We keep hearing the same thing from painters who work in more than one medium: they own one easel for oils and then do watercolour or varnishing on the kitchen table. I'd like us to make a rolling studio easel that does both. It should stand upright, lean back by at least 12 degrees, and also bring the work forward until it lies flat, holding at any angle on the way. Everything is set by hand, without tools, and it mustn't give under a firm brush. Plan on about 3,000 a year. It's a middle-priced product: decent, but not a showpiece.

It has to take anything from a 200 mm panel to a canvas 1.5 m tall and 40 mm thick, and wide canvases will stick out past both sides. The heaviest canvas is 10 kg, with the easel upright or leaning back. A 3 kg panel should be safe at every angle from upright to flat. Standing upright and empty, it shouldn't tip on a 10 degree slope.

Put away, it should fit a 600 mm square of floor and be no taller than 1.5 m. Keep it under 11 kg so one person can get it up the stairs. It should roll easily on a hard floor and stay put while someone paints. Many of these will live in unheated studios, damp in winter and dry in summer, and whatever slides has to keep sliding all year.

The designer's answer:

**What the loads ask for**

Four cases set the sizes. A 10 kg canvas puts 100 N on the bottom support. The same canvas, leaned right back and slid high, loads whatever props the easel. A 3 kg panel brought forward tries to tip it onto its face. A firm brush, taken as 20 N at 0.8 m from the pivot, asks for 16 N m of holding moment. I add a 50 N sideways push at the top, because people will roll it that way.

**Two frames, because lean and flat want different pivots**

One frame hinged at the base could do both movements, but flat would then mean 84 mm above the floor. So there are two frames. The outer one leans back on bolts through the feet. The inner one carries the work and tilts on bolts 913 mm up, a comfortable height for standing work.

A plain pivot there has a fault: when flat, the lower end of the inner frame would lie 785 mm in front of it, far beyond the wheels. Instead, each stile has a slot on the pivot bolt, and a 255 mm stay ties a lower slot to the outer frame. As the painter pulls the bottom forward, the stays draw the frame back by 256 mm, which leaves 529 mm in front. The end of the upper slot meets the pivot bolt at 90 degrees.

The wood between the two slots rests on the stay bolt, so the frame, once down and upright, hangs safely with its knobs loose. The lower slot also lets the upright frame be raised 207 mm, where loosening the knobs lets it drop; a catch is still to be added.

**Propping the lean**

A notched strut would be cheap but gives only steps. I use two telescopic braces: a slotted upper bar slides over a lower bar, clamped by a knob. At full lean with everything raised, the canvas's centre can lie 1.7 m up the frame from the foot bolts. The moment is then (100 N × 1.7 m + 70 N × 0.8 m) × sin 13° = 51 N m. On a 0.32 m lever, that is about 160 N. Two clamps of 1,250 N at a friction of 0.2 hold 500 N. After 70 mm of travel the upper bars land on blocks, so full lean doesn't depend on friction.

**Gripping canvases of any height**

A 40 mm wide mast slides 722 mm between two fixed guides. The top holder rides on the mast, the other two on the guides. The top holder's runners can't come below the guides' upper end, so without a middle holder any work under about 830 mm would have to be raised to meet it. The bottom ledge lies above its plate and the other two below theirs, which keeps the knobs out of the canvas's way.

Each holder hooks behind lips, and a stud knob pushes a steel plate against the face. At 1.5 N m an M6 thread gives 1.5 / (0.2 × 0.006) = 1,250 N. Two knobs, each gripping on two faces at a friction of 0.2, hold 1,000 N against the canvas's 100 N.

The ledges are 54 mm deep. With 100 N at the front edge, 32 mm beyond the plate, the three dowels 11 mm behind the plate's front each feel about 100 N.

**Beech, and lips that pull across the grain**

Aluminium extrusions would not swell, but they need dies and a second way of jointing. Beech can be moulded, routed and glued on one set of machines. One critical place is the guide's lip, 13 mm thick, which the runner loads 2.25 mm from its root: 1,250 × 2.25 / (46 × 13² / 6) = 2.2 MPa. The lock loads the mast's 6.5 mm back lips harder: 625 × 2.25 / (47 × 6.5² / 6) = 4.2 MPa. Beech takes 7 to 10 MPa across the grain. The runners' own tongues are only 8.5 mm thick, and 6.5 mm on the top holder, so their grain runs into the tongue.

Beech moves about 1.7% across the grain in a year, or 0.7 mm over the mast's width. I leave 0.5 mm at each side of it, 1.0 mm in all. The guides swell towards it by 0.2 mm each, so a mast fitted at its driest would bind; it needs more play.

The guides' faces stand 25 mm ahead of the pivot line. The uprights' rounded front top corners reach 23.4 mm from it, so a wide canvas clears them by at least 1.6 mm from upright to flat.

**Making it at 3,000 a year**

- Feet, uprights, stiles, rails and braces are planed, crosscut, routed and jig drilled. Mortises and slots therefore have round ends, and tenons are oval to match.
- Mast and guides are moulded, which asks for one section from end to end.
- Holder plates, ledges, runners and stop blocks are planed, routed and drilled; the pockets get round corners.
- The friction spacers are laser cut from 4 mm plywood, whose crossed plies don't split.
- Pressure plates are sawn from round-edged flat bar and plated.
- Stay brackets are stamped, bent and countersunk from 2.5 mm steel.
- The beech is varnished.

Bought in are M6 star knobs, square-neck bolts, T-nuts, hinges, screws, dowels, and 45 mm twin-wheel casters rated at 25 kg each, the front pair with brakes.

**Putting it together**

1. Dowel, glue and screw the base rails to the feet, then fit the casters.
2. Glue up the inner frame and screw on the guides. Lay in the lock's pressure plate, slide in the mast, then screw on its stop, which could not pass the rails earlier.
3. Hang the stays on the upper back rail and bolt them to the stiles.
4. Close the uprights onto the back rails from both sides, with pivot bolts and spacers.
5. Stand the frames between the feet, bolt them, and fit the braces.
6. Slide the holders on from the top, lowest first.

**Checked against the brief**

- *Lean of 12 degrees:* met, 13.0.
- *Upright to flat, any angle:* met; friction clamps hold between the end stops, near flat with 1,000 N × 0.17 m = 170 N m against at most (30 N + 70 N) × 0.53 m = 53 N m.
- *By hand, without tools:* met; twelve knobs work every setting.
- *Firm brush:* to be tested. Near upright the stays lie only 3 degrees off the stiles' line and have little leverage. I estimate 17 N m from their grip, and about as much again from friction in the clamps, against 16 N m.
- *Panels from 200 mm:* met; the lower two ledges close up completely.
- *Canvas 1.5 m tall:* met; with the mast fully up there are 1,560 mm between the bottom and top ledges, and the top holder can still go higher on the mast. Above about 780 mm the middle holder must first come off over the guides' top ends, with the mast raised out of its way. That is a nuisance I accept.
- *40 mm thick, wider than the easel:* met; the ledges are 54 mm deep, and wide work clears the uprights by 1.6 mm.
- *10 kg canvas, upright or leaning:* strong enough by the grip and brace figures above, and balanced at rest, but missed for balance under the brush. At full lean, with the bottom holder, mast and frame right up, the centre of mass is estimated at (8.9 kg × 386 mm + 10 kg × 566 mm) / 18.9 kg = 481 mm from the base's front edge; the rear wheels touch at 528 mm or beyond. A lean of 15.7 degrees would bring it to about 537 mm and drop the easel on its back, which is why the brace stops end the lean at 13. The 47 mm left are worth only 9 N m, though, and a push of 5 N at 1.7 m uses them up. With the frame and bottom holder down, a canvas 1.5 m tall leaves 163 mm, or 30 N m, enough for a 20 N brush up to about 1.5 m above the floor. How high a heavy canvas may stand at each lean has still to be worked out, and the model has nothing yet that limits it.
- *3 kg panel at every angle:* met only with the outer frame upright and the bottom holder down, missed with the panel set high. The worst is a panel 200 mm tall, at about 45 degrees. On 500 mm feet, with the bottom holder free to go 100 mm lower, it would bring the centre of mass right to the feet's front ends, while the front wheels may touch as far back as 52 mm. So the feet are 580 mm long, with the extra 80 mm in front, and the screws that stop the bottom holder sit 100 mm higher. The centre of mass then lies at (9.5 kg × 173 mm − 3 kg × 118 mm) / 12.5 kg = 103 mm from the front edge. The 51 mm in hand are worth 6 N m, so a hand can rest on the ledge's edge, 275 mm ahead of the wheels, with 20 N. Longer feet alone would leave 26 mm, and a hand of 9 N could then pull the easel onto the painter. The feet are a little in the painter's way, but moving the uprights back would use up the margin at full lean. A 3 kg panel held right at the top and brought flat does tip the easel backward, with the centre of mass at about 584 mm. A tall 10 kg canvas set low and tilted past 55 degrees while the outer frame leans right back can also tip it, one set right up does so past only about 7 degrees, and a short one can pull it onto the painter even with the outer frame upright. The instructions limit tilted work to 3 kg, and have the outer frame set upright and the bottom holder lowered first, but that doesn't make it safe: a device that otherwise blocks the tilt must still be designed.
- *10 degree slope, empty:* to be tested; estimated to tip at about 20.
- *600 mm square:* met, about 505 × 599 mm with the casters swung outward, and 583 mm deep with the front pair turned in.
- *1.5 m high:* met, 1,329 mm.
- *Under 11 kg:* met, about 9.5 kg.
- *Rolls and stays put:* to be tested with the bought casters, but missed at full lean with a heavy canvas right up: the braked front wheels then carry 185 N × 47 / 476 = 18 N, too little against a 20 N brush. The rear pair needs brakes too. The 50 N sideways push tips the easel if a wheel catches, with 50 N × 1.33 m = 66 N m against 93 N × 0.2 m = 19 N m; the base must be wider and the handhold lower.
- *Slides all year:* to be tested through a damp season, once the mast has more play.
- *Middle price:* not costed; parts and labour must be priced before release.

design.py (build123d, millimetres) builds the pieces and their assembly, and ends with product, the parts list, where each made piece names the folder of its shop programs. Part 1 of 2:

FILE: design.py
"""Convertible H-frame studio easel in beech. Side 1 is the right, side -1 the left."""
from math import asin, atan2, cos, degrees, hypot, radians, sin, sqrt

from build123d import *


SIDES = (1, -1)
BOARD, EASE, CORNER, PLAY = 16, 2, 5, 0.5  # planed stock, eased edges, rounded ends, play in slides
BOLT, BOLT_HOLE, SLOT_W, NECK_SEAT, NECK_R = 6, 6.6, 7, 4, 1.5  # for M6 bolts with square necks
WASHER, CLAMP_WASHER, CLAMP_WASHER_D = 1.6, 2, 22  # ISO 7089; DIN 440, which spans a slot
SCREW_HOLE, SCREW_HEAD, PILOT = 4.5, 8, 2.8  # for 4 mm countersunk wood screws
PAN_PILOT, SMALL_PILOT, SMALL_HOLE, SMALL_HEAD = 2.5, 2.1, 3.4, 6  # for 3.5 mm and 3 mm screws
SHORT_PILOT, BOARD_PILOT, MID_PILOT, PLATE_PILOT, STRIP_PILOT, LONG_PILOT = 11, 13, 16, 18.5, 19.5, 24  # depths

# Base
BASE_W, FOOT_L, FOOT_W, FOOT_H, FOOT_EASE = 430, 580, 32, 44, 3
CASTER_H, WHEEL_D, TRAIL, CASTER_IN = 58, 45, 15, 37
CASTER_YS, SWIVELS = (CASTER_IN, FOOT_L - CASTER_IN), (-125, 85, 0, -50)
CASTER_HOLES = [(x, y) for x in (-9, 9) for y in (-13, 13)]
FOOT_X, BASE_RAIL_L = (BASE_W - FOOT_W) / 2, BASE_W - 2 * FOOT_W
RAIL_W = 60
BASE_RAILS = [(136, FOOT_H - BOARD / 2), (522, BOARD / 2)]  # y, and height over the foot's underside
BASE_DOWEL, BASE_DOWEL_L, BASE_DOWEL_PITCH, BASE_DOWEL_DEPTH, BASE_PILOT_DEPTH = 8, 40, 42, 21, 30
LEAN_Y, LEAN_Z = 222, 84

# Outer frame
UPRIGHT_W, UPRIGHT_Y, UPRIGHT_BOTTOM, UPRIGHT_TOP = 60, 212, 62, 931
UPRIGHT_X = BASE_RAIL_L / 2 - WASHER - PLAY - BOARD / 2
BACK_RAIL_L, BACK_RAIL_Y = 2 * UPRIGHT_X - BOARD, UPRIGHT_Y + (UPRIGHT_W - BOARD) / 2
LOWER_RAIL_Z, UPPER_RAIL_Z = 176, 736
TENON_T, TENON_W, TENON_L, GLUE_GAP = 8, 46, 7, 0.1
MORTISE_W, MORTISE_DEPTH = TENON_T + 2 * GLUE_GAP, TENON_L + 0.5
RAIL_SCREW_PITCH, RAIL_PILOT_DEPTH = 28, 32
PIVOT_Y, PIVOT_Z = 200, 913
SPACER_D, SPACER_T = 26, 4  # plywood friction washers keep the stiles clear of uprights and stays

# Inner frame, measured from its pivot
TILT = 1.7  # as it is set
TILT_BACK, TILT_FLAT = -0.6, 90  # against the lower back rail; at the end of the pivot's slot
NECK_SHORTFALL = 1.8  # a square neck stops so far short of a round slot end
STILE_L, STILE_W, STILE_Z, STAY_SLOT_END = 924, 34, -320, -640
STILE_X = BACK_RAIL_L / 2 - PLAY - SPACER_T - BOARD / 2  # the uprights spring in by this play as the pivot knobs are tightened
FRAME_RAIL_L, FRAME_RAIL_Y, FRAME_RAIL_PITCH = 2 * STILE_X - BOARD, 7, 830
TOP_RAIL_Z, BOTTOM_RAIL_Z = STILE_Z + FRAME_RAIL_PITCH / 2, STILE_Z - FRAME_RAIL_PITCH / 2
MAST_W, MAST_L, MAST_CROWN, GUIDE_W, GUIDE_L, GUIDE_T, STRIP_Z = 40, 1200, 8, 36, 1040, 24, -785
STRIP_Y = FRAME_RAIL_Y - BOARD / 2 - GUIDE_T  # front face of mast and guides, thick enough to hold work clear of the uprights' corners
GUIDE_X = (MAST_W + GUIDE_W) / 2 + PLAY
MAST_LIP, GUIDE_LIP, GROOVE_W, GROOVE_DEPTH, STRIP_EASE = 10, 13, 7, 4, 1  # the lips take the clamps' force across the grain
TONGUE_T, MAST_T = GROOVE_W - PLAY, GUIDE_T - PLAY
GUIDE_SCREW_X, GUIDE_SCREW_PITCH = 32, 36
MAST_STOP_L, MAST_STOP_PITCH = 48, 20
MAST_STOP_Z = BOTTOM_RAIL_Z + (RAIL_W + MAST_STOP_L) / 2 - STRIP_Z
HOLDER_STOP_HEAD, HOLDER_STOP_Y, HOLDER_STOP_Z = 6.6, 17, 112  # a pan-head screw in each guide's rebate, high enough to keep a tilted 3 kg panel from tipping the easel

# Holders
LEDGE_L, LEDGE_W, LEDGE_T, LEDGE_R = 286, 54, 15, 3
PLATE_L, PLATE_H, PLATE_T, PLATE_R, KNOB_Z = 224, 54, 22, 10, 30
LEDGE_Z = {"bottom": -612, "middle": -244, "top": 260}  # the face between ledge and plate
LEDGE_DOWEL, LEDGE_DOWELS, LEDGE_DOWEL_DEPTH, PLATE_DOWEL_DEPTH = 6, (-95, 0, 95), 12, 19
RUNNER_L, RUNNER_H, RUNNER_TONGUE = 46, 46, 8.5
RUNNER_SCREW_X, RUNNER_SCREW_PITCH = 10, 22
PAD_W, PAD_T, PAD_R = 20, 3, 1.4  # pressure plates of round-edged flat bar
PAD_TUCK, PAD_FLOAT, STEP_W = 3, 1.2, 5  # a plate's ends float under a step in each runner, which keeps it in
POCKET_W, POCKET_END, POCKET_R = PAD_W + 2 * PLAY, 2.5, 4
TEE_D, TEE_SEAT, TEE_T, TEE_BARREL, TEE_L = 19, 20, 1.5, 7.5, 9  # M6 pronged T-nut
KNOB_D, KNOB_H, HUB_D, STUD_L = 30, 20, 15, 25

# Stays and braces
STAY_W, STAY_PITCH, STAY_BOLT_L = 24, 255, 50
STAY_X = STILE_X - SPACER_T - BOARD
BUSH_D, BUSH_L, BUSH_HOLE, STAY_FLOAT = 8, 12, 8.1, 1  # a stay turns on a bush, and floats along it to follow the stile
STAY_PIN_HOLE, STAY_PIN_SEAT, STAY_PIN_SUNK = 5.3, 11, BOARD - BUSH_L + 2 * STAY_FLOAT
BRACKET_T, BRACKET_W, BRACKET_REACH, BRACKET_L = 2.5, 18, 18, 32  # the pin lies behind the slots' line, off dead centre at every tilt
BRACKET_X, BRACKET_HOLES, BRACKET_HOLE, BRACKET_HEAD = STAY_X - BOARD / 2 - STAY_FLOAT, (11, 24), 4, 7
BRACE_X, BRACE_W, LOWER_BRACE_L, UPPER_BRACE_L, BRACE_SLOT, BRACE_BOLT = 130, 30, 296, 604, 300, 258
BRACE_TRAVEL = 70  # ends the lean at 13 degrees
BRACE_STOP_L, BRACE_STOP_W, BRACE_STOP_T, BRACE_STOP_PITCH = 40, 16, 12, 18
KNUCKLE, LEAF = 2.5, 1.5
STRAP_W, STRAP_L, STRAP_HOLES = 22, 34, [(0, 17), (0, 28)]
BUTT_L, BUTT_HOLES = 16, [(-8, 9), (8, 9)]
HINGE_OUT = 1  # a hinge's pin lies so far from the board's edge

# Places that follow from the sizes
STRAP_PIN = (BASE_RAILS[1][0] + RAIL_W / 2 - HINGE_OUT, CASTER_H + BOARD + KNUCKLE)
BUTT_PIN = (BACK_RAIL_Y + BOARD / 2 + HINGE_OUT, UPPER_RAIL_Z + RAIL_W / 2 + KNUCKLE)
BRACE_RUN, BRACE_RISE, BRACE_STEP = STRAP_PIN[0] - BUTT_PIN[0], BUTT_PIN[1] - STRAP_PIN[1], KNUCKLE + BOARD - HINGE_OUT
BRACE_ANGLE = degrees(atan2(BRACE_RUN, BRACE_RISE) + asin(BRACE_STEP / hypot(BRACE_RUN, BRACE_RISE)))
BRACE_SPAN = sqrt(BRACE_RUN**2 + BRACE_RISE**2 - BRACE_STEP**2)
BRACE_SLOT_Z = BRACE_BOLT - (BRACE_SPAN - UPPER_BRACE_L) + BRACE_SLOT / 2 + (SLOT_W - BOLT) / 2
BRACE_STOP_Z = BRACE_SPAN - UPPER_BRACE_L - BRACE_TRAVEL - BRACE_STOP_L / 2
STAY_PIN = (BACK_RAIL_Y - BOARD / 2 - BRACKET_REACH, UPPER_RAIL_Z)


def stay_pose(tilt):
    """At a tilt: the stay's angle, and how far down the stile from the pivot its bolt lies."""
    back, down, t = STAY_PIN[0] - PIVOT_Y, PIVOT_Z - STAY_PIN[1], radians(tilt)
    spread = asin((back * cos(t) + down * sin(t)) / STAY_PITCH)
    return tilt + degrees(spread), down * cos(t) - back * sin(t) + STAY_PITCH * cos(spread)


# Pivot bolt and stay bolt each have a slot. The wood between the two rests on the stay bolt, so that tilting
# draws the frame back over the base, and meets the pivot bolt when the frame lies flat
STAY_ANGLE, STAY_BOLT_DROP = stay_pose(TILT)
PIVOT_SLOT = [round(stay_pose(tilt)[1] - STAY_BOLT_DROP, 1) for tilt in (TILT_BACK, TILT_FLAT)]
STAY_SLOT = [round(NECK_SHORTFALL - STAY_BOLT_DROP, 1), STAY_SLOT_END]


def pair(pitch):
    return (-pitch / 2, pitch / 2)


def toward(origin, way, x_dir=None):
    """The place at origin whose z points the given way."""
    return Plane(origin, x_dir=x_dir, z_dir=way).location


def board(plane, width, height, thick=BOARD, corner=CORNER, ease=EASE):
    """A board about the origin of plane, with round corners and eased edges."""
    with BuildPart() as part:
        with BuildSketch(plane):
            RectangleRounded(width, height, corner)
        extrude(amount=thick / 2, both=True)
        fillet([edge for face in part.faces().filter_by(plane) for edge in face.edges()], ease)
    return part.part


def rail(length):
    """An upright rail along x with an oval tenon and two pilot holes at each end."""
    with BuildPart() as part:
        with BuildSketch(Plane.YZ):
            RectangleRounded(BOARD, RAIL_W, EASE)
        extrude(amount=length / 2, both=True)
        with BuildSketch(Plane.YZ):
            SlotOverall(TENON_W, TENON_T, rotation=90)
        extrude(amount=length / 2 + TENON_L, both=True)
        with Locations([toward((s * (length / 2 + TENON_L), 0, z), (s, 0, 0)) for s in SIDES for z in pair(RAIL_SCREW_PITCH)]):
            Hole(PILOT / 2, RAIL_PILOT_DEPTH)
    return part.part


def rail_seats(side, y, heights):
    """Cuts the mortises and screw holes for rails into the post that is being built."""
    for z in heights:
        with BuildSketch(toward((-side * BOARD / 2, y, z), (-side, 0, 0), (0, 0, 1))) as mortise:
            SlotCenterToCenter(TENON_W - TENON_T, MORTISE_W)
        extrude(mortise.sketch, -MORTISE_DEPTH, mode=Mode.SUBTRACT)
        with Locations([toward((side * BOARD / 2, y, z + dz), (side, 0, 0)) for dz in pair(RAIL_SCREW_PITCH)]):
            CounterSinkHole(SCREW_HOLE / 2, SCREW_HEAD / 2, BOARD, 90)


def bolt_seat(place):
    """Cuts a bolt hole with a square seat for the bolt's neck."""
    with Locations(place):
        Hole(BOLT_HOLE / 2, BOARD)
    with BuildSketch(place) as seat:
        RectangleRounded(BOLT_HOLE, BOLT_HOLE, NECK_R)
    extrude(seat.sketch, -NECK_SEAT, mode=Mode.SUBTRACT)


def clamp_seat(place, top):
    """Cuts the pocket for a pressure plate along x, and the seats of the T-nuts behind it."""
    with BuildSketch(place) as pocket:
        RectangleRounded(pocket_length(top), POCKET_W, POCKET_R)
    extrude(pocket.sketch, -PAD_T, mode=Mode.SUBTRACT)
    with Locations([place * Pos(x) for x in holder_places(top)[0]]):
        CounterBoreHole(TEE_BARREL / 2, TEE_SEAT / 2, PAD_T + TEE_T, PLATE_T)


def make_foot(side):
    with BuildPart() as foot:
        with Locations((0, FOOT_L / 2, FOOT_H / 2)):
            add(board(Plane.YZ, FOOT_L, FOOT_H, FOOT_W, ease=FOOT_EASE))
        with Locations([toward((side * FOOT_W / 2, y, z), (side, 0, 0)) for y, z in BASE_RAILS]):
            CounterSinkHole(SCREW_HOLE / 2, SCREW_HEAD / 2, FOOT_W, 90)
        with Locations([toward((-side * FOOT_W / 2, y + dy, z), (-side, 0, 0)) for y, z in BASE_RAILS for dy in pair(BASE_DOWEL_PITCH)]):
            Hole(BASE_DOWEL / 2, BASE_DOWEL_DEPTH)
        with Locations(toward((0, LEAN_Y, LEAN_Z - CASTER_H), (1, 0, 0))):
            Hole(BOLT_HOLE / 2, FOOT_W)
        with Locations([(x, y + dy, 0) for y in CASTER_YS for x, dy in CASTER_HOLES]):
            Hole(PAN_PILOT / 2, MID_PILOT)
    return foot.part


def make_base_rail(rear):
    with BuildPart() as part:
        with BuildSketch(Plane.YZ):
            RectangleRounded(RAIL_W, BOARD, EASE)
        extrude(amount=BASE_RAIL_L / 2, both=True)
        with Locations([toward((s * BASE_RAIL_L / 2, 0, 0), (s, 0, 0), (0, 1, 0)) for s in SIDES]):
            Hole(PILOT / 2, BASE_PILOT_DEPTH)
            with GridLocations(BASE_DOWEL_PITCH, 0, 2, 1):
                Hole(BASE_DOWEL / 2, BASE_DOWEL_DEPTH)
        if rear:
            with Locations([(s * BRACE_X + x, RAIL_W / 2 - HINGE_OUT - y, BOARD / 2) for s in SIDES for x, y in STRAP_HOLES]):
                Hole(SMALL_PILOT / 2, SHORT_PILOT)
    return part.part


def make_upright(side):
    """y from its middle, z from the floor."""
    with BuildPart() as upright:
        with Locations((0, 0, (UPRIGHT_BOTTOM + UPRIGHT_TOP) / 2)):
            add(board(Plane.YZ, UPRIGHT_W, UPRIGHT_TOP - UPRIGHT_BOTTOM))
        rail_seats(side, BACK_RAIL_Y - UPRIGHT_Y, (LOWER_RAIL_Z, UPPER_RAIL_Z))
        bolt_seat(toward((side * BOARD / 2, PIVOT_Y - UPRIGHT_Y, PIVOT_Z), (side, 0, 0), (0, 1, 0)))
        with Locations(toward((0, LEAN_Y - UPRIGHT_Y, LEAN_Z), (1, 0, 0))):
            Hole(BOLT_HOLE / 2, BOARD)
    return upright.part


def make_back_rail(upper):
    with BuildPart() as part:
        add(rail(BACK_RAIL_L))
        if upper:
            with Locations([toward((s * (BRACKET_X + x), -BOARD / 2, 0), (0, -1, 0)) for s in SIDES for x in BRACKET_HOLES]):
                Hole(PAN_PILOT / 2, BOARD_PILOT)
            with Locations([(s * BRACE_X + x, BOARD / 2 + HINGE_OUT - y, RAIL_W / 2) for s in SIDES for x, y in BUTT_HOLES]):
                Hole(SMALL_PILOT / 2, SHORT_PILOT)
    return part.part


def make_stile(side):
    """z from the pivot."""
    with BuildPart() as stile:
        with Locations((0, 0, STILE_Z)):
            add(board(Plane.YZ, STILE_W, STILE_L))
        with BuildSketch(Plane.YZ):
            for top, bottom in (PIVOT_SLOT, STAY_SLOT):
                with Locations((0, (top + bottom) / 2)):
                    SlotOverall(top - bottom + BOLT, SLOT_W, rotation=90)
        extrude(amount=BOARD, both=True, mode=Mode.SUBTRACT)
        rail_seats(side, FRAME_RAIL_Y, (BOTTOM_RAIL_Z, TOP_RAIL_Z))
    return stile.part


def make_frame_rail(top):
    with BuildPart() as part:
        add(rail(FRAME_RAIL_L))
        with Locations([toward((s * GUIDE_SCREW_X, BOARD / 2, z), (0, 1, 0)) for s in SIDES for z in pair(GUIDE_SCREW_PITCH)]):
            CounterSinkHole(SCREW_HOLE / 2, SCREW_HEAD / 2, BOARD, 90)
        if top:
            clamp_seat(toward((0, -BOARD / 2, 0), (0, -1, 0), (0, 0, 1)), top)
    return part.part


def make_guide(side):
    """y from its front face. The tongue carries the mast; the holders hook behind the outer lip."""
    with BuildPart() as guide:
        with BuildSketch():
            with Locations((0, GUIDE_T / 2)):
                RectangleRounded(GUIDE_W, GUIDE_T, STRIP_EASE)
            with Locations((-side * GUIDE_W / 2, MAST_LIP + GROOVE_W - TONGUE_T / 2)):
                Rectangle(2 * GROOVE_DEPTH, TONGUE_T)
            with Locations((side * GUIDE_W / 2, GUIDE_T)):
                Rectangle(2 * GROOVE_DEPTH, 2 * (GUIDE_T - GUIDE_LIP), mode=Mode.SUBTRACT)
        extrude(amount=GUIDE_L)
        with Locations([toward((side * (GUIDE_SCREW_X - GUIDE_X), GUIDE_T, z - STRIP_Z + dz), (0, 1, 0))
                        for z in (BOTTOM_RAIL_Z, TOP_RAIL_Z) for dz in pair(GUIDE_SCREW_PITCH)]):
            Hole(PILOT / 2, STRIP_PILOT)
        with Locations(toward((side * (GUIDE_W / 2 - GROOVE_DEPTH), HOLDER_STOP_Y, HOLDER_STOP_Z), (side, 0, 0))):
            Hole(PAN_PILOT / 2, PLATE_PILOT)
    return guide.part


def make_mast():
    """y from its front face."""
    with BuildPart() as mast:
        with BuildSketch():
            with Locations((0, MAST_T / 2)):
                RectangleRounded(MAST_W, MAST_T, STRIP_EASE)
            with Locations([(x, MAST_LIP + GROOVE_W / 2) for x in pair(MAST_W)]):
                Rectangle(2 * GROOVE_DEPTH, GROOVE_W, mode=Mode.SUBTRACT)
        extrude(amount=MAST_L)
        with BuildSketch(Plane.XZ):
            with BuildLine():
                left, right = [(x, MAST_L - MAST_CROWN) for x in pair(MAST_W)]
                ThreePointArc(left, (0, MAST_L), right)
                Polyline(right, (MAST_W / 2, 0), (-MAST_W / 2, 0), left)
            make_face()
        extrude(amount=GUIDE_T, both=True, mode=Mode.INTERSECT)
        with Locations([toward((0, MAST_T, MAST_STOP_Z + z), (0, 1, 0)) for z in pair(MAST_STOP_PITCH)]):
            Hole(PILOT / 2, STRIP_PILOT)
    return mast.part


def make_mast_stop():
    """A block of brace stock behind the mast, which meets the frame rails."""
    with BuildPart() as stop:
        with Locations((0, BOARD / 2, -MAST_STOP_L / 2)):
            add(brace_bar(MAST_STOP_L))
        with Locations([toward((0, BOARD, z), (0, 1, 0)) for z in pair(MAST_STOP_PITCH)]):
            CounterSinkHole(SCREW_HOLE / 2, SCREW_HEAD / 2, BOARD, 90)
    return stop.part


def holder_places(top):
    """x of a holder's knobs, and x of the shoulder of its right runner."""
    return ((0,), MAST_W / 2 + PLAY) if top else (pair(2 * GUIDE_X), GUIDE_X + GUIDE_W / 2 + PLAY)


def pad_length(top):
    """A pressure plate reaches from runner to runner. The mast's lock takes one like the top holder's."""
    return 2 * (holder_places(top)[1] + PAD_TUCK)


def pocket_length(top):
    return pad_length(top) + 2 * POCKET_END


def runner_depths(top):
    """From a holder's plate to its runner's tongue, and to the runner's back."""
    lip, tongue = (MAST_LIP, TONGUE_T) if top else (GUIDE_LIP, RUNNER_TONGUE)
    return PLAY + lip, PLAY + lip + tongue


def make_holder_plate(top):
    """y from its back, z from the ledge."""
    shoulder = holder_places(top)[1]
    with BuildPart() as plate:
        with BuildSketch(Plane.XZ) as outline:
            Rectangle(PLATE_L, PLATE_H, align=(Align.CENTER, Align.MIN))
            fillet(outline.vertices().group_by(Axis.Y)[-1], PLATE_R)
        extrude(amount=PLATE_T)
        fillet(plate.faces().sort_by(Axis.Y)[0].edges().filter_by(lambda edge: edge.center().Z > 0), EASE)
        clamp_seat(toward((0, 0, KNOB_Z), (0, 1, 0), (1, 0, 0)), top)
        with Locations([toward((s * (shoulder + RUNNER_SCREW_X), 0, KNOB_Z + z), (0, 1, 0)) for s in SIDES for z in pair(RUNNER_SCREW_PITCH)]):
            Hole(PILOT / 2, PLATE_PILOT)
        with Locations([(x, -PLATE_T / 2, 0) for x in LEDGE_DOWELS]):
            Hole(LEDGE_DOWEL / 2, PLATE_DOWEL_DEPTH)
    return plate.part


def make_ledge():
    """y from its back, z from the face that meets the plate."""
    with BuildPart() as ledge:
        with Locations((0, -LEDGE_W / 2, -LEDGE_T / 2)):
            add(board(Plane.XY, LEDGE_L, LEDGE_W, LEDGE_T, LEDGE_R))
        with Locations([(x, -PLATE_T / 2, 0) for x in LEDGE_DOWELS]):
            Hole(LEDGE_DOWEL / 2, LEDGE_DOWEL_DEPTH)
    return ledge.part


def make_runner(top):
    """Hooks a holder behind the lip of the mast or a guide. x from its shoulder, y from the plate; the grain runs along x."""
    rebate, thick = runner_depths(top)
    with BuildPart() as runner:
        with Locations((-GROOVE_DEPTH, 0, 0)):
            Box(RUNNER_L, thick, RUNNER_H, align=(Align.MIN, Align.MIN, Align.CENTER))
        Box(GROOVE_DEPTH, rebate, RUNNER_H, align=(Align.MAX, Align.MIN, Align.CENTER), mode=Mode.SUBTRACT)
        Box(STEP_W, PAD_FLOAT, RUNNER_H, align=(Align.MIN, Align.MIN, Align.CENTER), mode=Mode.SUBTRACT)
        with Locations([toward((RUNNER_SCREW_X, thick, z), (0, 1, 0)) for z in pair(RUNNER_SCREW_PITCH)]):
            CounterSinkHole(SCREW_HOLE / 2, SCREW_HEAD / 2, thick, 90)
    return runner.part


def make_stay():
    """It hangs from its pin at the origin."""
    with BuildPart() as stay:
        with Locations((0, 0, -STAY_PITCH / 2)):
            add(board(Plane.YZ, STAY_W, STAY_PITCH + STAY_W))
        with Locations(toward((BOARD / 2, 0, 0), (1, 0, 0))):
            CounterBoreHole(BUSH_HOLE / 2, STAY_PIN_SEAT / 2, STAY_PIN_SUNK, BOARD)
        with Locations(toward((0, 0, -STAY_PITCH), (1, 0, 0))):
            Hole(BOLT_HOLE / 2, BOARD)
    return stay.part


def brace_bar(length):
    with BuildPart() as bar:
        with BuildSketch():
            RectangleRounded(BRACE_W, BOARD, EASE)
        extrude(amount=length)
    return bar.part

def make_lower_brace():
    with BuildPart() as brace:
        add(brace_bar(LOWER_BRACE_L))
        bolt_seat(toward((0, -BOARD / 2, BRACE_BOLT), (0, -1, 0), (1, 0, 0)))
        with Locations([toward((x, -BOARD / 2, KNUCKLE + z), (0, -1, 0)) for x, z in STRAP_HOLES]):
            Hole(SMALL_PILOT / 2, SHORT_PILOT)
        with Locations([toward((0, BOARD / 2, BRACE_STOP_Z + z), (0, 1, 0)) for z in pair(BRACE_STOP_PITCH)]):
            Hole(SMALL_PILOT / 2, BOARD_PILOT)
    return brace.part


def make_brace_stop():
    """A block behind the lower bar, on which the end of the upper bar lands."""
    with BuildPart() as stop:
        Box(BRACE_STOP_W, BRACE_STOP_T, BRACE_STOP_L, align=(Align.CENTER, Align.MIN, Align.CENTER))
        fillet(stop.edges().filter_by(Axis.Z), STRIP_EASE)
        with Locations([toward((0, BRACE_STOP_T, z), (0, 1, 0)) for z in pair(BRACE_STOP_PITCH)]):
            CounterSinkHole(SMALL_HOLE / 2, SMALL_HEAD / 2, BRACE_STOP_T, 90)
    return stop.part

def make_upper_brace():
    with BuildPart() as brace:
        add(brace_bar(UPPER_BRACE_L))
        with BuildSketch(Plane.XZ):
            with Locations((0, BRACE_SLOT_Z)):
                SlotCenterToCenter(BRACE_SLOT, SLOT_W, rotation=90)
        extrude(amount=BOARD, both=True, mode=Mode.SUBTRACT)
        with Locations([(x, y - BOARD / 2 - HINGE_OUT, UPPER_BRACE_L) for x, y in BUTT_HOLES]):
            Hole(SMALL_PILOT / 2, LONG_PILOT)
    return brace.part


def make_spacer():
    with BuildPart() as spacer:
        with BuildSketch():
            Circle(SPACER_D / 2)
            Circle(BOLT_HOLE / 2, mode=Mode.SUBTRACT)
        extrude(amount=SPACER_T)
    return spacer.part


def make_pressure_plate(top):
    with BuildPart() as pad:
        with BuildSketch(Plane.YZ):
            RectangleRounded(PAD_W, PAD_T, PAD_R, align=(Align.CENTER, Align.MIN))
        extrude(amount=pad_length(top) / 2, both=True)
    return pad.part


def make_bracket():
    """x from the face that meets the bush, y from the back rail."""
    with BuildPart() as bracket:
        with BuildSketch() as section:
            Polygon((BRACKET_L, 0), (-BRACKET_T, 0), (-BRACKET_T, -BRACKET_REACH), (0, -BRACKET_REACH), (0, -BRACKET_T), (BRACKET_L, -BRACKET_T), align=None)
            fillet(section.vertices().sort_by_distance((0, -BRACKET_T))[0], BRACKET_T)
            fillet(section.vertices().sort_by_distance((-BRACKET_T, 0))[0], 2 * BRACKET_T)
        extrude(amount=BRACKET_W / 2, both=True)
        fillet(bracket.edges().filter_by(Axis.Y).group_by(Axis.X)[-1], BRACKET_T)
        with Locations(toward((-BRACKET_T / 2, -BRACKET_REACH, 0), (1, 0, 0))):
            Cylinder(BRACKET_W / 2, BRACKET_T)
            Hole(STAY_PIN_HOLE / 2, BRACKET_T)
        with Locations([toward((x, -BRACKET_T, 0), (0, -1, 0)) for x in BRACKET_HOLES]):
            CounterSinkHole(BRACKET_HOLE / 2, BRACKET_HEAD / 2, BRACKET_T, 90)
    return bracket.part


# Bought parts

def turned(*profile):
    with BuildPart() as part:
        with BuildSketch(Plane.XZ):
            with BuildLine():
                Polyline(*profile, close=True)
            make_face()
        revolve(axis=Axis.Z)
    return part.part


def make_dowel(d, length):
    return turned((0, 0), (d / 2 - 1, 0), (d / 2, 1), (d / 2, length - 1), (d / 2 - 1, length), (0, length))


def make_wood_screw(d, length):
    with BuildPart() as screw:
        add(turned((0, 0), (d, 0), (d / 2, -d / 2), (d / 2, 1.2 * d - length), (0, -length)))
        with PolarLocations(0, 2, angular_range=180):
            Box(d, d / 5, d / 2, mode=Mode.SUBTRACT)
    return screw.part


def make_pan_screw(d, length):
    r, k = 0.943 * d, 0.83 * d
    return turned((0, k), (0.68 * r, k), (r, 0.55 * k), (r, 0), (d / 2, 0), (d / 2, 0.8 * d - length), (0, -length))


def make_bolt(d, length, head_d, head_h, square_neck):
    with BuildPart() as bolt:
        with BuildSketch(Plane.XZ):
            with BuildLine():
                Polyline((0, head_h), (0, -length), (d / 2, -length), (d / 2, 0), (head_d / 2, 0), (head_d / 2, 0.5))
                TangentArc((0, head_h), (head_d / 2, 0.5), tangent=(1, 0))
            make_face()
        revolve(axis=Axis.Z)
        if square_neck:
            with BuildSketch():
                RectangleRounded(6.3, 6.3, NECK_R)
            extrude(amount=-3)
        else:
            with BuildSketch(Plane.XY.offset(head_h)):
                RegularPolygon(d / 2 - 1, 6, major_radius=False)
            extrude(amount=-2, mode=Mode.SUBTRACT)
    return bolt.part


def make_elevator_bolt():
    # Its wide flat head spans the stile's slot and passes inside the upright
    with BuildPart() as bolt:
        add(turned((0, 2.4), (12.5, 2.4), (12.5, 0), (3, 0), (3, -STAY_BOLT_L), (0, -STAY_BOLT_L)))
        with BuildSketch():
            RectangleRounded(6.3, 6.3, 0.5)
        extrude(amount=-5)
    return bolt.part


def make_washer(bore, outside, thick):
    return turned((bore / 2, 0), (outside / 2, 0), (outside / 2, thick), (bore / 2, thick))


def make_lock_nut(d, flats, steel, height):
    with BuildPart() as nut:
        with BuildSketch():
            RegularPolygon(flats / 2, 6, major_radius=False)
        extrude(amount=steel)
        Cylinder(0.45 * flats, height, align=(Align.CENTER, Align.CENTER, Align.MIN))
        Hole(d / 2)
    return nut.part


def make_knob(stud):
    """Five-lobed M6 star knob, with a stud of the given length, or with a through nut."""
    with BuildPart() as knob:
        with BuildSketch(Plane.XY.offset(KNOB_H)) as star:
            Circle(KNOB_D / 2)
            with PolarLocations(KNOB_D / 2 + 3, 5):
                Circle(6, mode=Mode.SUBTRACT)
            fillet(star.vertices(), 3)
        extrude(amount=-KNOB_H / 2)
        fillet(knob.edges().filter_by(Plane.XY), EASE)
        Cylinder(HUB_D / 2, KNOB_H / 2, align=(Align.CENTER, Align.CENTER, Align.MIN))
        with Locations((0, 0, KNOB_H)):
            Hole(3, 4 if stud else KNOB_H)
        if stud:
            Cylinder(3, stud, align=(Align.CENTER, Align.CENTER, Align.MAX))
    return knob.part


def make_leaf(width, length, end_r, holes, pinned):
    """Half a hinge: the pin along x, the leaf toward +y, its back at z = -KNUCKLE."""
    with BuildPart() as leaf:
        with BuildSketch(Plane.XY.offset(-KNUCKLE)) as outline:
            Rectangle(width, length, align=(Align.CENTER, Align.MIN))
            fillet(outline.vertices().group_by(Axis.Y)[-1], end_r)
        extrude(amount=LEAF)
        Cylinder(KNUCKLE, width, rotation=(0, 90, 0))
        with Locations([(0, 0, 0)] if pinned else [(x, 0, 0) for x in pair(width)]):
            Box(width / 2 + 0.2, 2 * KNUCKLE + 1, 2 * KNUCKLE, mode=Mode.SUBTRACT)
        Cylinder(1.2 if pinned else 1.25, width, rotation=(0, 90, 0), mode=Mode.ADD if pinned else Mode.SUBTRACT)
        with Locations([(x, y, LEAF - KNUCKLE) for x, y in holes]):
            CounterSinkHole(1.65, 3, LEAF, 90)
    return leaf.part


def make_caster_plate():
    """z from the foot's underside."""
    with BuildPart() as plate:
        with BuildSketch():
            RectangleRounded(26, 35, 4)
            with Locations(CASTER_HOLES):
                Circle(2, mode=Mode.SUBTRACT)
        extrude(amount=-2)
        add(turned((0, -2), (9, -2), (9, -5), (3.5, -5), (3.5, -20), (4.5, -20), (4.5, -23), (0, -23)))
    return plate.part


def make_caster_body(brake):
    """The hood, which trails toward +x; z from the floor."""
    r = WHEEL_D / 2
    axle = toward((TRAIL, 0, r), (0, 1, 0))
    with BuildPart() as body:
        with Locations(axle):
            Cylinder(r + 2.5, 38)
        split(bisect_by=Plane.XY.offset(r))
        with Locations(axle):
            Cylinder(r - 4, 10)
        add(turned((0, r), (8, r), (8, CASTER_H - 5), (0, CASTER_H - 5)))
        if brake:
            with Locations(Location((TRAIL + r + 2, 0, WHEEL_D - 6), (0, -15, 0))):
                add(board(Plane.XY, 26, 14, 4, ease=1))
        with Locations(axle):
            Hole(3.1)
            with Locations([(0, 0, z) for z in pair(30)]):
                Cylinder(r + 0.5, 20, mode=Mode.SUBTRACT)
        with Locations((0, 0, CASTER_H)):
            add(turned((0, 0), (3.6, 0), (3.6, -19.9), (4.6, -19.9), (4.6, -23.1), (0, -23.1)), mode=Mode.SUBTRACT)
    return body.part


def make_caster_wheels():
    """Twin wheels on their axle, along z."""
    r = WHEEL_D / 2
    half = [(3, 5.3), (r - 1, 5.3), (r, 6.3), (r, 18), (r - 2, 20), (r - 5, 20), (r - 6, 19), (0, 20)]
    return turned(*half, *[(x, -z) for x, z in reversed(half)])


if __name__ == "__main__":
    ledge, stay, bracket, spacer, brace_stop = make_ledge(), make_stay(), make_bracket(), make_spacer(), make_brace_stop()
    lower_brace, upper_brace, holder_plate = make_lower_brace(), make_upper_brace(), make_holder_plate(False)
    runner, top_runner, long_pad, pad = make_runner(False), make_runner(True), make_pressure_plate(False), make_pressure_plate(True)
    washer, clamp_washer = make_washer(6.4, 12, WASHER), make_washer(BOLT_HOLE, CLAMP_WASHER_D, CLAMP_WASHER)
    tee_nut = turned((3, 0), (TEE_D / 2, 0), (TEE_D / 2, TEE_T), (TEE_BARREL / 2, TEE_T), (TEE_BARREL / 2, TEE_L), (3, TEE_L))
    base_dowel, ledge_dowel = make_dowel(BASE_DOWEL, BASE_DOWEL_L), make_dowel(LEDGE_DOWEL, 30)
    screw_4x60, screw_4x40, screw_4x35 = [make_wood_screw(4, length) for length in (60, 40, 35)]
    screw_3x25, screw_3x12 = make_wood_screw(3, 25), make_wood_screw(3, 12)
    pan_16, bracket_screw = make_pan_screw(3.5, 16), make_wood_screw(3.5, 15)
    pivot_bolt, brace_bolt = [make_bolt(BOLT, length, 14.2, 3.6, True) for length in (50, 45)]
    stay_bolt, foot_bolt = make_elevator_bolt(), make_bolt(BOLT, 60, 10.5, 3.3, False)
    stay_pin, stay_bush = make_bolt(5, 25, 9.5, 2.75, False), make_washer(STAY_PIN_HOLE, BUSH_D, BUSH_L)
    stay_nut, foot_nut = make_lock_nut(5, 8, 4.7, 6.2), make_lock_nut(6, 10, 5.2, 7)
    nut_knob, stud_knob = make_knob(0), make_knob(STUD_L)
    strap_a, strap_b = [make_leaf(STRAP_W, STRAP_L, 10, STRAP_HOLES, pinned) for pinned in (True, False)]
    butt_a, butt_b = [make_leaf(BRACE_W, BUTT_L, 1, BUTT_HOLES, pinned) for pinned in (True, False)]
    caster_plate, brake_caster, free_caster = make_caster_plate(), make_caster_body(True), make_caster_body(False)
    caster_wheels = make_caster_wheels()

    def across(side, x, y=0, z=0):
        """A place on one side whose z points outward; with a negative x, on the other side and inward."""
        return toward((side * x, y, z), (side, 0, 0), (0, 1, 0))

    def inward(side, x, y=0, z=0):
        return across(-side, -x, y, z)

    FRONT, BACK, UNDER = Rot(90, 0, 0), Rot(-90, 0, 0), Rot(180, 0, 0)
    HAND = {1: Rot(0, 0, 0), -1: Rot(0, 180, 0)}
    casters = [Pos(s * FOOT_X, y) for y in CASTER_YS for s in SIDES]
    swivels = [place * Rot(0, 0, angle) for place, angle in zip(casters, SWIVELS)]
    axles = [place * Pos(TRAIL, 0, WHEEL_D / 2) * BACK for place in swivels]
    frame = Pos(0, PIVOT_Y, PIVOT_Z) * Rot(-TILT, 0, 0)
    stays = Pos(0, *STAY_PIN) * Rot(-STAY_ANGLE, 0, 0)
    stay_bolts = stays * Pos(0, 0, -STAY_PITCH) * Rot(STAY_ANGLE - TILT, 0, 0)
    spacers = [across(s, STILE_X + BOARD / 2, PIVOT_Y, PIVOT_Z) for s in SIDES] + [stay_bolts * across(s, STAY_X + BOARD / 2) for s in SIDES]
    brackets = [Pos(s * BRACKET_X, BACK_RAIL_Y - BOARD / 2, UPPER_RAIL_Z) * HAND[s] for s in SIDES]
    braces = [Pos(s * BRACE_X, *STRAP_PIN) * Rot(BRACE_ANGLE, 0, 0) for s in SIDES]
    brace_bolts = [place * Pos(0, KNUCKLE, BRACE_BOLT - KNUCKLE) for place in braces]
    brace_stops = [place * Pos(0, KNUCKLE + BOARD, BRACE_STOP_Z - KNUCKLE) for place in braces]
    straps_on_base = [Pos(s * BRACE_X, *STRAP_PIN) * Rot(0, 0, 180) for s in SIDES]
    straps_on_brace = [place * FRONT for place in braces]
    butts_on_rail = [Pos(s * BRACE_X, *BUTT_PIN) * Rot(0, 0, 180) for s in SIDES]
    butts_on_brace = [place * Pos(0, BRACE_STEP, BRACE_SPAN) for place in braces]
    mast_stop = frame * Pos(0, STRIP_Y + MAST_T, STRIP_Z + MAST_STOP_Z)
    holders = [frame * Pos(0, STRIP_Y - PLAY, z) * HAND[-1 if name == "bottom" else 1] for name, z in LEDGE_Z.items()]
    runners = [place * Pos(s * holder_places(i == 2)[1], 0, KNOB_Z) * HAND[s] for i, place in enumerate(holders) for s in SIDES]
    # Each clamp stands on the face that it presses, with z toward its knob.
    clamps = [place * Pos(x, PLAY, KNOB_Z) * FRONT for i, place in enumerate(holders) for x in holder_places(i == 2)[0]]
    clamps.append(frame * Pos(0, STRIP_Y + MAST_T, TOP_RAIL_Z) * BACK * Rot(0, 0, 90))  # the mast's lock

    assembly = Compound(children=[
        Pos(FOOT_X, 0, CASTER_H) * make_foot(1),  # Right foot-1
        Pos(-FOOT_X, 0, CASTER_H) * make_foot(-1),  # Left foot-1
        Pos(0, BASE_RAILS[0][0], CASTER_H + BASE_RAILS[0][1]) * make_base_rail(False),  # Front base rail-1
        Pos(0, BASE_RAILS[1][0], CASTER_H + BASE_RAILS[1][1]) * make_base_rail(True),  # Rear base rail-1
        *[across(s, (BASE_RAIL_L - BASE_DOWEL_L) / 2, y + dy, CASTER_H + z) * base_dowel for s in SIDES for y, z in BASE_RAILS for dy in pair(BASE_DOWEL_PITCH)],  # Base dowel
        *[across(s, BASE_W / 2, y, CASTER_H + z) * screw_4x60 for s in SIDES for y, z in BASE_RAILS],  # Base screw
        *[place * Pos(0, 0, CASTER_H) * caster_plate for place in casters],  # Caster plate
        *[place * brake_caster for place in swivels[:2]],  # Brake caster
        *[place * free_caster for place in swivels[2:]],  # Free caster
        *[place * caster_wheels for place in axles],  # Caster wheels
        *[place * Pos(x, y, CASTER_H - 2) * UNDER * pan_16 for place in casters for x, y in CASTER_HOLES],  # Caster screw
        *[across(s, BASE_W / 2, LEAN_Y, LEAN_Z) * foot_bolt for s in SIDES],  # Foot bolt
        *[inward(s, x, LEAN_Y, LEAN_Z) * washer for x in (BASE_RAIL_L / 2, BACK_RAIL_L / 2) for s in SIDES],  # Foot washer
        *[inward(s, BACK_RAIL_L / 2 - WASHER, LEAN_Y, LEAN_Z) * foot_nut for s in SIDES],  # Foot nut
        Pos(UPRIGHT_X, UPRIGHT_Y) * make_upright(1),  # Right upright-1
        Pos(-UPRIGHT_X, UPRIGHT_Y) * make_upright(-1),  # Left upright-1
        Pos(0, BACK_RAIL_Y, LOWER_RAIL_Z) * make_back_rail(False),  # Lower back rail-1
        Pos(0, BACK_RAIL_Y, UPPER_RAIL_Z) * make_back_rail(True),  # Upper back rail-1
        *[across(s, UPRIGHT_X + BOARD / 2, BACK_RAIL_Y, z + dz) * screw_4x40 for s in SIDES for z in (LOWER_RAIL_Z, UPPER_RAIL_Z) for dz in pair(RAIL_SCREW_PITCH)],  # Upright screw
        *[across(s, UPRIGHT_X + BOARD / 2, PIVOT_Y, PIVOT_Z) * pivot_bolt for s in SIDES],  # Pivot bolt
        *[place * spacer for place in spacers],  # Spacer
        *[inward(s, FRAME_RAIL_L / 2, PIVOT_Y, PIVOT_Z) * clamp_washer for s in SIDES],  # Pivot washer
        *[inward(s, FRAME_RAIL_L / 2 - CLAMP_WASHER, PIVOT_Y, PIVOT_Z) * nut_knob for s in SIDES],  # Pivot knob
        *[place * bracket for place in brackets],  # Stay bracket
        *[place * Pos(x, -BRACKET_T) * FRONT * bracket_screw for place in brackets for x in BRACKET_HOLES],  # Bracket screw
        *[stays * Pos(s * STAY_X) * Rot(0, 0, 90 - 90 * s) * stay for s in SIDES],  # Stay
        *[across(s, BRACKET_X, *STAY_PIN) * stay_bush for s in SIDES],  # Stay bush
        *[across(s, BRACKET_X + BUSH_L, *STAY_PIN) * stay_pin for s in SIDES],  # Stay pin
        *[inward(s, BRACKET_X - BRACKET_T, *STAY_PIN) * stay_nut for s in SIDES],  # Stay nut
        *[stay_bolts * across(s, STILE_X + BOARD / 2) * stay_bolt for s in SIDES],  # Stay bolt
        *[stay_bolts * inward(s, STAY_X - BOARD / 2) * clamp_washer for s in SIDES],  # Stay washer
        *[stay_bolts * inward(s, STAY_X - BOARD / 2 - CLAMP_WASHER) * nut_knob for s in SIDES],  # Stay knob
        *[place * Pos(0, KNUCKLE + BOARD / 2, -KNUCKLE) * lower_brace for place in braces],  # Lower brace
        *[place * Pos(0, KNUCKLE + 1.5 * BOARD, BRACE_SPAN - KNUCKLE - UPPER_BRACE_L) * upper_brace for place in braces],  # Upper brace
        *[place * brace_stop for place in brace_stops],  # Brace stop
        *[place * Pos(0, BRACE_STOP_T, z) * BACK * screw_3x25 for place in brace_stops for z in pair(BRACE_STOP_PITCH)],  # Brace stop screw
        *[place * FRONT * brace_bolt for place in brace_bolts],  # Brace bolt
        *[place * Pos(0, 2 * BOARD) * BACK * clamp_washer for place in brace_bolts],  # Brace washer
        *[place * Pos(0, 2 * BOARD + CLAMP_WASHER) * BACK * nut_knob for place in brace_bolts],  # Brace knob
        *[place * strap_a for place in straps_on_base],  # Base hinge leaf
        *[place * strap_b for place in straps_on_brace],  # Lower brace leaf
        *[place * butt_a for place in butts_on_rail],  # Rail hinge leaf
        *[place * butt_b for place in butts_on_brace],  # Upper brace leaf
        *[place * Pos(x, y, LEAF - KNUCKLE) * screw_3x12 for place in straps_on_base + straps_on_brace for x, y in STRAP_HOLES],  # Strap screw
        *[place * Pos(x, y, LEAF - KNUCKLE) * screw_3x12 for place in butts_on_rail for x, y in BUTT_HOLES],  # Butt screw
        *[place * Pos(x, y, LEAF - KNUCKLE) * screw_3x25 for place in butts_on_brace for x, y in BUTT_HOLES],  # Brace end screw
        frame * Pos(STILE_X) * make_stile(1),  # Stile-1
        frame * Pos(-STILE_X) * make_stile(-1),  # Left stile-1
        frame * Pos(0, FRAME_RAIL_Y, BOTTOM_RAIL_Z) * make_frame_rail(False),  # Bottom frame rail-1
        frame * Pos(0, FRAME_RAIL_Y, TOP_RAIL_Z) * make_frame_rail(True),  # Top frame rail-1
        *[frame * across(s, STILE_X + BOARD / 2, FRAME_RAIL_Y, z + dz) * screw_4x40 for s in SIDES for z in (BOTTOM_RAIL_Z, TOP_RAIL_Z) for dz in pair(RAIL_SCREW_PITCH)],  # Stile screw
        frame * Pos(GUIDE_X, STRIP_Y, STRIP_Z) * make_guide(1),  # Right guide-1
        frame * Pos(-GUIDE_X, STRIP_Y, STRIP_Z) * make_guide(-1),  # Left guide-1
        *[frame * Pos(s * GUIDE_SCREW_X, FRAME_RAIL_Y + BOARD / 2, z + dz) * BACK * screw_4x35 for s in SIDES for z in (BOTTOM_RAIL_Z, TOP_RAIL_Z) for dz in pair(GUIDE_SCREW_PITCH)],  # Guide screw
        *[frame * across(s, GUIDE_X + GUIDE_W / 2 - GROOVE_DEPTH, STRIP_Y + HOLDER_STOP_Y, STRIP_Z + HOLDER_STOP_Z) * pan_16 for s in SIDES],  # Holder stop
        frame * Pos(0, STRIP_Y, STRIP_Z) * make_mast(),  # Mast-1

        mast_stop * make_mast_stop(),  # Mast stop-1
        *[mast_stop * Pos(0, BOARD, z) * BACK * screw_4x35 for z in pair(MAST_STOP_PITCH)],  # Mast stop screw
        *[place * holder_plate for place in holders[:2]],  # Holder plate
        holders[2] * make_holder_plate(True),  # Top holder plate-1
        *[place * ledge for place in holders],  # Ledge
        *[place * Pos(x, -PLATE_T / 2, PLAY - LEDGE_DOWEL_DEPTH) * ledge_dowel for place in holders for x in LEDGE_DOWELS],  # Ledge dowel
        *[place * runner for place in runners[:4]],  # Runner
        *[place * top_runner for place in runners[4:]],  # Top runner
        *[place * Pos(RUNNER_SCREW_X, runner_depths(False)[1], z) * BACK * screw_4x40 for place in runners[:4] for z in pair(RUNNER_SCREW_PITCH)],  # Runner screw

        *[place * Pos(RUNNER_SCREW_X, runner_depths(True)[1], z) * BACK * screw_4x35 for place in runners[4:] for z in pair(RUNNER_SCREW_PITCH)],  # Top runner screw
        *[place * Pos(0, PLAY, KNOB_Z) * FRONT * long_pad for place in holders[:2]],  # Long pressure plate
        *[place * pad for place in clamps[4:]],  # Pressure plate
        *[place * Pos(0, 0, PLAY + PAD_T) * tee_nut for place in clamps],  # Tee nut
        *[place * Pos(0, 0, PAD_T + STUD_L) * stud_knob for place in clamps],  # Stud knob
    ])

    def copies(name, last, first=1):
        return [f"{name}-{n}" for n in range(first, last + 1)]

    def both(*names):
        return [copy for name in names for copy in copies(name, 2)]

    def put(names, way, travel):
        return {"put": names, "from": way, "travel": travel}

    def way(place, x, y, z):
        return list((place * Pos(x, y, z)).position - place.position)

    def holder(i):
        """The copies of a holder, counted from the bottom."""
        first, last = 2 * i + 1, min(2 * i + 2, 5)
        return {"plate": [f"Holder plate-{i + 1}" if i < 2 else "Top holder plate-1"], "ledge": [f"Ledge-{i + 1}"], "dowels": copies("Ledge dowel", 3 * i + 3, 3 * i + 1),
                "runners": copies("Runner", last, first) if i < 2 else both("Top runner"),
                "screws": copies("Runner screw", 4 * i + 4, 4 * i + 1) if i < 2 else copies("Top runner screw", 4),
                "nuts": copies("Tee nut", last, first), "pads": [f"Long pressure plate-{i + 1}" if i < 2 else "Pressure plate-1"], "knobs": copies("Stud knob", last, first)}

    def holder_steps(i):
        h, edge = holder(i), way(holders[i], 0, 0, -1)
        return [{"put": h["plate"]}, put(h["nuts"], REAR, 20), put(h["dowels"], edge, 30), put(h["ledge"], edge, 30),
                put(h["pads"], REAR, 20), put(h["runners"], REAR, 20), put(h["screws"], REAR, 45), put(h["knobs"], FORE, 40)]

    def from_outside(name, each, travel):
        return [put(copies(name, each), RIGHT, travel), put(copies(name, 2 * each, each + 1), LEFT, travel)]

    def from_inside(name, travel, first=1):
        return [put([f"{name}-{first}"], LEFT, travel), put([f"{name}-{first + 1}"], RIGHT, travel)]

    def brace_steps(n):
        return [{"group": f"brace {n}", "steps": [
            {"put": [f"Lower brace-{n}"]}, put([f"Brace stop-{n}"], BRACE_REAR, 20), put(copies("Brace stop screw", 2 * n, 2 * n - 1), BRACE_REAR, 30),
            put([f"Base hinge leaf-{n}", f"Lower brace leaf-{n}"], BRACE_FORE, 20),
            put(copies("Strap screw", 2 * n + 4, 2 * n + 3), BRACE_FORE, 50), put([f"Brace bolt-{n}"], BRACE_FORE, 60)]},
            put([f"@brace {n}"], [0, 0, 1], 30)]

    def steel(name, finish="zinc steel", **more):
        return {"bought": name, "finish": finish, "material": "steel", **more}

    def thread(male, d, pitch, start, end):
        return {"male": male, "d": d, "pitch": pitch, "from": [0, 0, start], "to": [0, 0, end]}

    RIGHT, LEFT, ABOVE, BELOW = [1, 0, 0], [-1, 0, 0], [0, 0, 1], [0, 0, -1]
    UP, REAR, FORE = way(frame, 0, 0, 1), way(frame, 0, 1, 0), way(frame, 0, -1, 0)
    BRACE_UP, BRACE_REAR, BRACE_FORE = way(braces[0], 0, 0, 1), way(braces[0], 0, 1, 0), way(braces[0], 0, -1, 0)
    HANDS, STILES = {1: "right", 2: "left"}, ["Stile-1", "Left stile-1"]
    STAY_BOLT = list(stay_bolts.position)
    TILT_RANGE = [TILT_BACK - TILT, TILT_FLAT - TILT]
    STAY_TRAVEL = STAY_SLOT[0] - STAY_SLOT[1] - 2 * NECK_SHORTFALL
    MAST_STROKE = FRAME_RAIL_PITCH - RAIL_W - MAST_STOP_L
    LEDGE_GAP = LEDGE_Z["middle"] - LEDGE_Z["bottom"] - 2 * LEDGE_T
    BOTTOM_DROP = LEDGE_Z["bottom"] - KNOB_Z - RUNNER_H / 2 - (STRIP_Z + HOLDER_STOP_Z + HOLDER_STOP_HEAD / 2)
    MIDDLE_RISE = LEDGE_Z["top"] - LEDGE_T - LEDGE_Z["middle"] - PLATE_H
    TOP_DROP = LEDGE_Z["top"] + KNOB_Z - RUNNER_H / 2 - (STRIP_Z + GUIDE_L)
    TOP_RISE = MAST_L - GUIDE_L - TOP_DROP
    WOOD = ["Right foot", "Left foot", "Front base rail", "Rear base rail", "Right upright", "Left upright", "Lower back rail", "Upper back rail",
            "Stile", "Left stile", "Bottom frame rail", "Top frame rail", "Right guide", "Left guide", "Mast", "Mast stop", "Holder plate", "Top holder plate", "Ledge",
            "Runner", "Top runner", "Stay", "Lower brace", "Upper brace", "Brace stop"]
    AS_SET = {"right brace slide": 0, "right stay clamp": 0, "tilt": 0}
    KNOB = {"finish": "black plastic", "material": "PA6", "grams": 12}
    CASTER = {"bought": "twin-wheel plate caster 45 mm, 25 kg, in sets of two with brake and two without", "finish": "black plastic", "material": "PA6", "grams": 25}

    product = {
        "name": "Convertible H-frame studio easel",
        "yearly": 3000,
        "pieces": {
            **{name: {"folder": name.lower().replace(" ", "_"), "material": "beech", "finish": "beech"} for name in WOOD},
            "Spacer": {"folder": "spacer", "material": "plywood", "finish": "beech"},
            "Pressure plate": {"folder": "pressure_plate", "material": "structural steel S355", "finish": "zinc steel"},
            "Long pressure plate": {"folder": "long_pressure_plate", "material": "structural steel S355", "finish": "zinc steel"},
            "Stay bracket": {"folder": "stay_bracket", "material": "structural steel S355", "finish": "blackened steel"},
            "Base dowel": {"bought": "fluted beech dowel 8 x 40", "material": "beech", "finish": "beech"},
            "Ledge dowel": {"bought": "fluted beech dowel 6 x 30", "material": "beech", "finish": "beech"},
            "Base screw": steel("WOOD 4x60", "brass"),
            **{name: steel("WOOD 4x40", "brass") for name in ("Upright screw", "Stile screw", "Runner screw")},
            **{name: steel("WOOD 4x35", "brass") for name in ("Guide screw", "Mast stop screw", "Top runner screw")},
            **{name: steel("WOOD 3x12") for name in ("Strap screw", "Butt screw")},
            "Brace end screw": steel("WOOD 3x25"), "Brace stop screw": steel("WOOD 3x25"), "Bracket screw": steel("WOOD 3.5x15"),
            "Caster screw": steel("TAPPING 3.5x16"), "Holder stop": steel("TAPPING 3.5x16"),
            # The foot nuts are set to leave their pivots free; the stay nuts draw their bushes tight against the brackets.
            "Foot bolt": steel("ISO7380 M6x60"), "Foot washer": steel("ISO7089 M6"), "Foot nut": steel("ISO7040 M6"),
            "Stay pin": steel("ISO7380 M5x25"), "Stay bush": steel("steel spacer sleeve 8 x 5.3 x 12"), "Stay nut": steel("ISO7040 M5"),
            **{f"{name} washer": steel("washer for wood DIN 440 M6", "blackened steel") for name in ("Pivot", "Stay", "Brace")},
            **{f"{name} bolt": steel(f"cup square bolt ISO 8678 M6 x {length}", "brass", threads=[thread(True, 6, 1, 18 - length, -length)])
               for name, length in (("Pivot", 50), ("Brace", 45))},
            "Stay bolt": steel("flat-head elevator bolt M6 x 50, square neck", "blackened steel", threads=[thread(True, 6, 1, -8, -STAY_BOLT_L)]),
            **{f"{name} knob": {"bought": "star knob 30 mm with M6 through nut", **KNOB, "threads": [thread(False, 6, 1, 0, 12)]} for name in ("Pivot", "Stay", "Brace")},
            "Stud knob": {"bought": "star knob 30 mm with steel stud M6 x 25", **KNOB, "threads": [thread(True, 6, 1, 0, -STUD_L)]},
            "Tee nut": steel("pronged T-nut M6 x 9", threads=[thread(False, 6, 1, 0, TEE_L)]),
            **{name: steel("strap hinge 22 x 68", "blackened steel") for name in ("Base hinge leaf", "Lower brace leaf")},
            **{name: steel("butt hinge 30 x 32") for name in ("Rail hinge leaf", "Upper brace leaf")},
            "Caster plate": {**CASTER, "finish": "zinc steel", "material": "steel", "grams": 25}, "Brake caster": CASTER, "Free caster": CASTER, "Caster wheels": CASTER,
        },
        "bodies": {
            "base": ["Right foot-1", "Left foot-1"],
            "outer frame": ["Right upright-1", "Left upright-1", "Lower back rail-1", "Upper back rail-1", *copies("Upright screw", 8),
                            *copies("Bracket screw", 4), *copies("Butt screw", 4),
                            *both("Pivot bolt", "Pivot knob", "Stay bracket", "Stay bush", "Stay pin", "Stay nut", "Rail hinge leaf")],
            "pivot": both("Spacer", "Pivot washer"),  # the slots both turn and slide on the pivot bolts; this body links the two moves
            "inner frame": ["Bottom frame rail-1", "Top frame rail-1", "Right guide-1", "Left guide-1", "Tee nut-6", "Pressure plate-2", "Stud knob-6",
                            *STILES, *both("Holder stop"), *copies("Stile screw", 8), *copies("Guide screw", 8)],
            "mast": ["Mast-1", "Mast stop-1", *both("Mast stop screw")],
            **{f"{name} holder": sum(holder(i).values(), []) for i, name in enumerate(LEDGE_Z)},
            **{f"{hand} stay": [f"Stay-{n}"] for n, hand in HANDS.items()},
            **{f"{hand} stay clamp": [f"Stay bolt-{n}", f"Spacer-{n + 2}", f"Stay washer-{n}", f"Stay knob-{n}"] for n, hand in HANDS.items()},
            **{f"{hand} lower brace": [f"Lower brace-{n}", f"Lower brace leaf-{n}", f"Brace bolt-{n}", f"Brace washer-{n}", f"Brace knob-{n}",
                                       f"Brace stop-{n}", *copies("Brace stop screw", 2 * n, 2 * n - 1), *copies("Strap screw", 2 * n + 4, 2 * n + 3)] for n, hand in HANDS.items()},
            **{f"{hand} upper brace": [f"Upper brace-{n}", f"Upper brace leaf-{n}", *copies("Brace end screw", 2 * n, 2 * n - 1)] for n, hand in HANDS.items()},
            **{f"caster {n + 1}": [copy] for n, copy in enumerate(both("Brake caster", "Free caster"))},
            **{f"wheels {n}": [f"Caster wheels-{n}"] for n in range(1, 5)},
        },
        "joins": [
            *[[f"Base dowel-{n + 1}", other, "glue"] for n in range(8) for other in (("Right foot-1", "Left foot-1")[n // 4], ("Front base rail-1", "Rear base rail-1")[n // 2 % 2])],
            *[[f"{r} back rail-1", f"{u} upright-1", "glue"] for r in ("Lower", "Upper") for u in ("Right", "Left")],
            *[[f"{r} frame rail-1", post, "glue"] for r in ("Bottom", "Top") for post in STILES],
            *[[f"Brace stop-{n}", f"Lower brace-{n}", "glue"] for n in HANDS],
            *[[f"{r} frame rail-1", f"{g} guide-1", "glue"] for r in ("Bottom", "Top") for g in ("Right", "Left")],
            *[[copy, holder(i)["plate"][0], "glue"] for i in range(3) for kind in ("ledge", "dowels", "runners") for copy in holder(i)[kind]],
            *[[copy, f"Ledge-{i + 1}", "glue"] for i in range(3) for copy in holder(i)["dowels"]],
            *[[copy, holder(i)["plate"][0], "press"] for i in range(3) for copy in holder(i)["nuts"]], ["Tee nut-6", "Top frame rail-1", "press"],
        ],
        "joints": [
            # The frame leans from 0 to 13 degrees; its range and its hold stand with the brace slides
            {"name": "lean", "type": "hinge", "on": "base", "moves": "outer frame", "at": [0, LEAN_Y, LEAN_Z], "axis": LEFT},
            {"name": "tilt", "type": "hinge", "on": "outer frame", "moves": "pivot", "at": [0, PIVOT_Y, PIVOT_Z], "axis": LEFT,
             "range": TILT_RANGE, "after": {"right stay clamp": 0, "right brace slide": 0}, "holds_by": ["Spacer-3", "Stile-1"]},
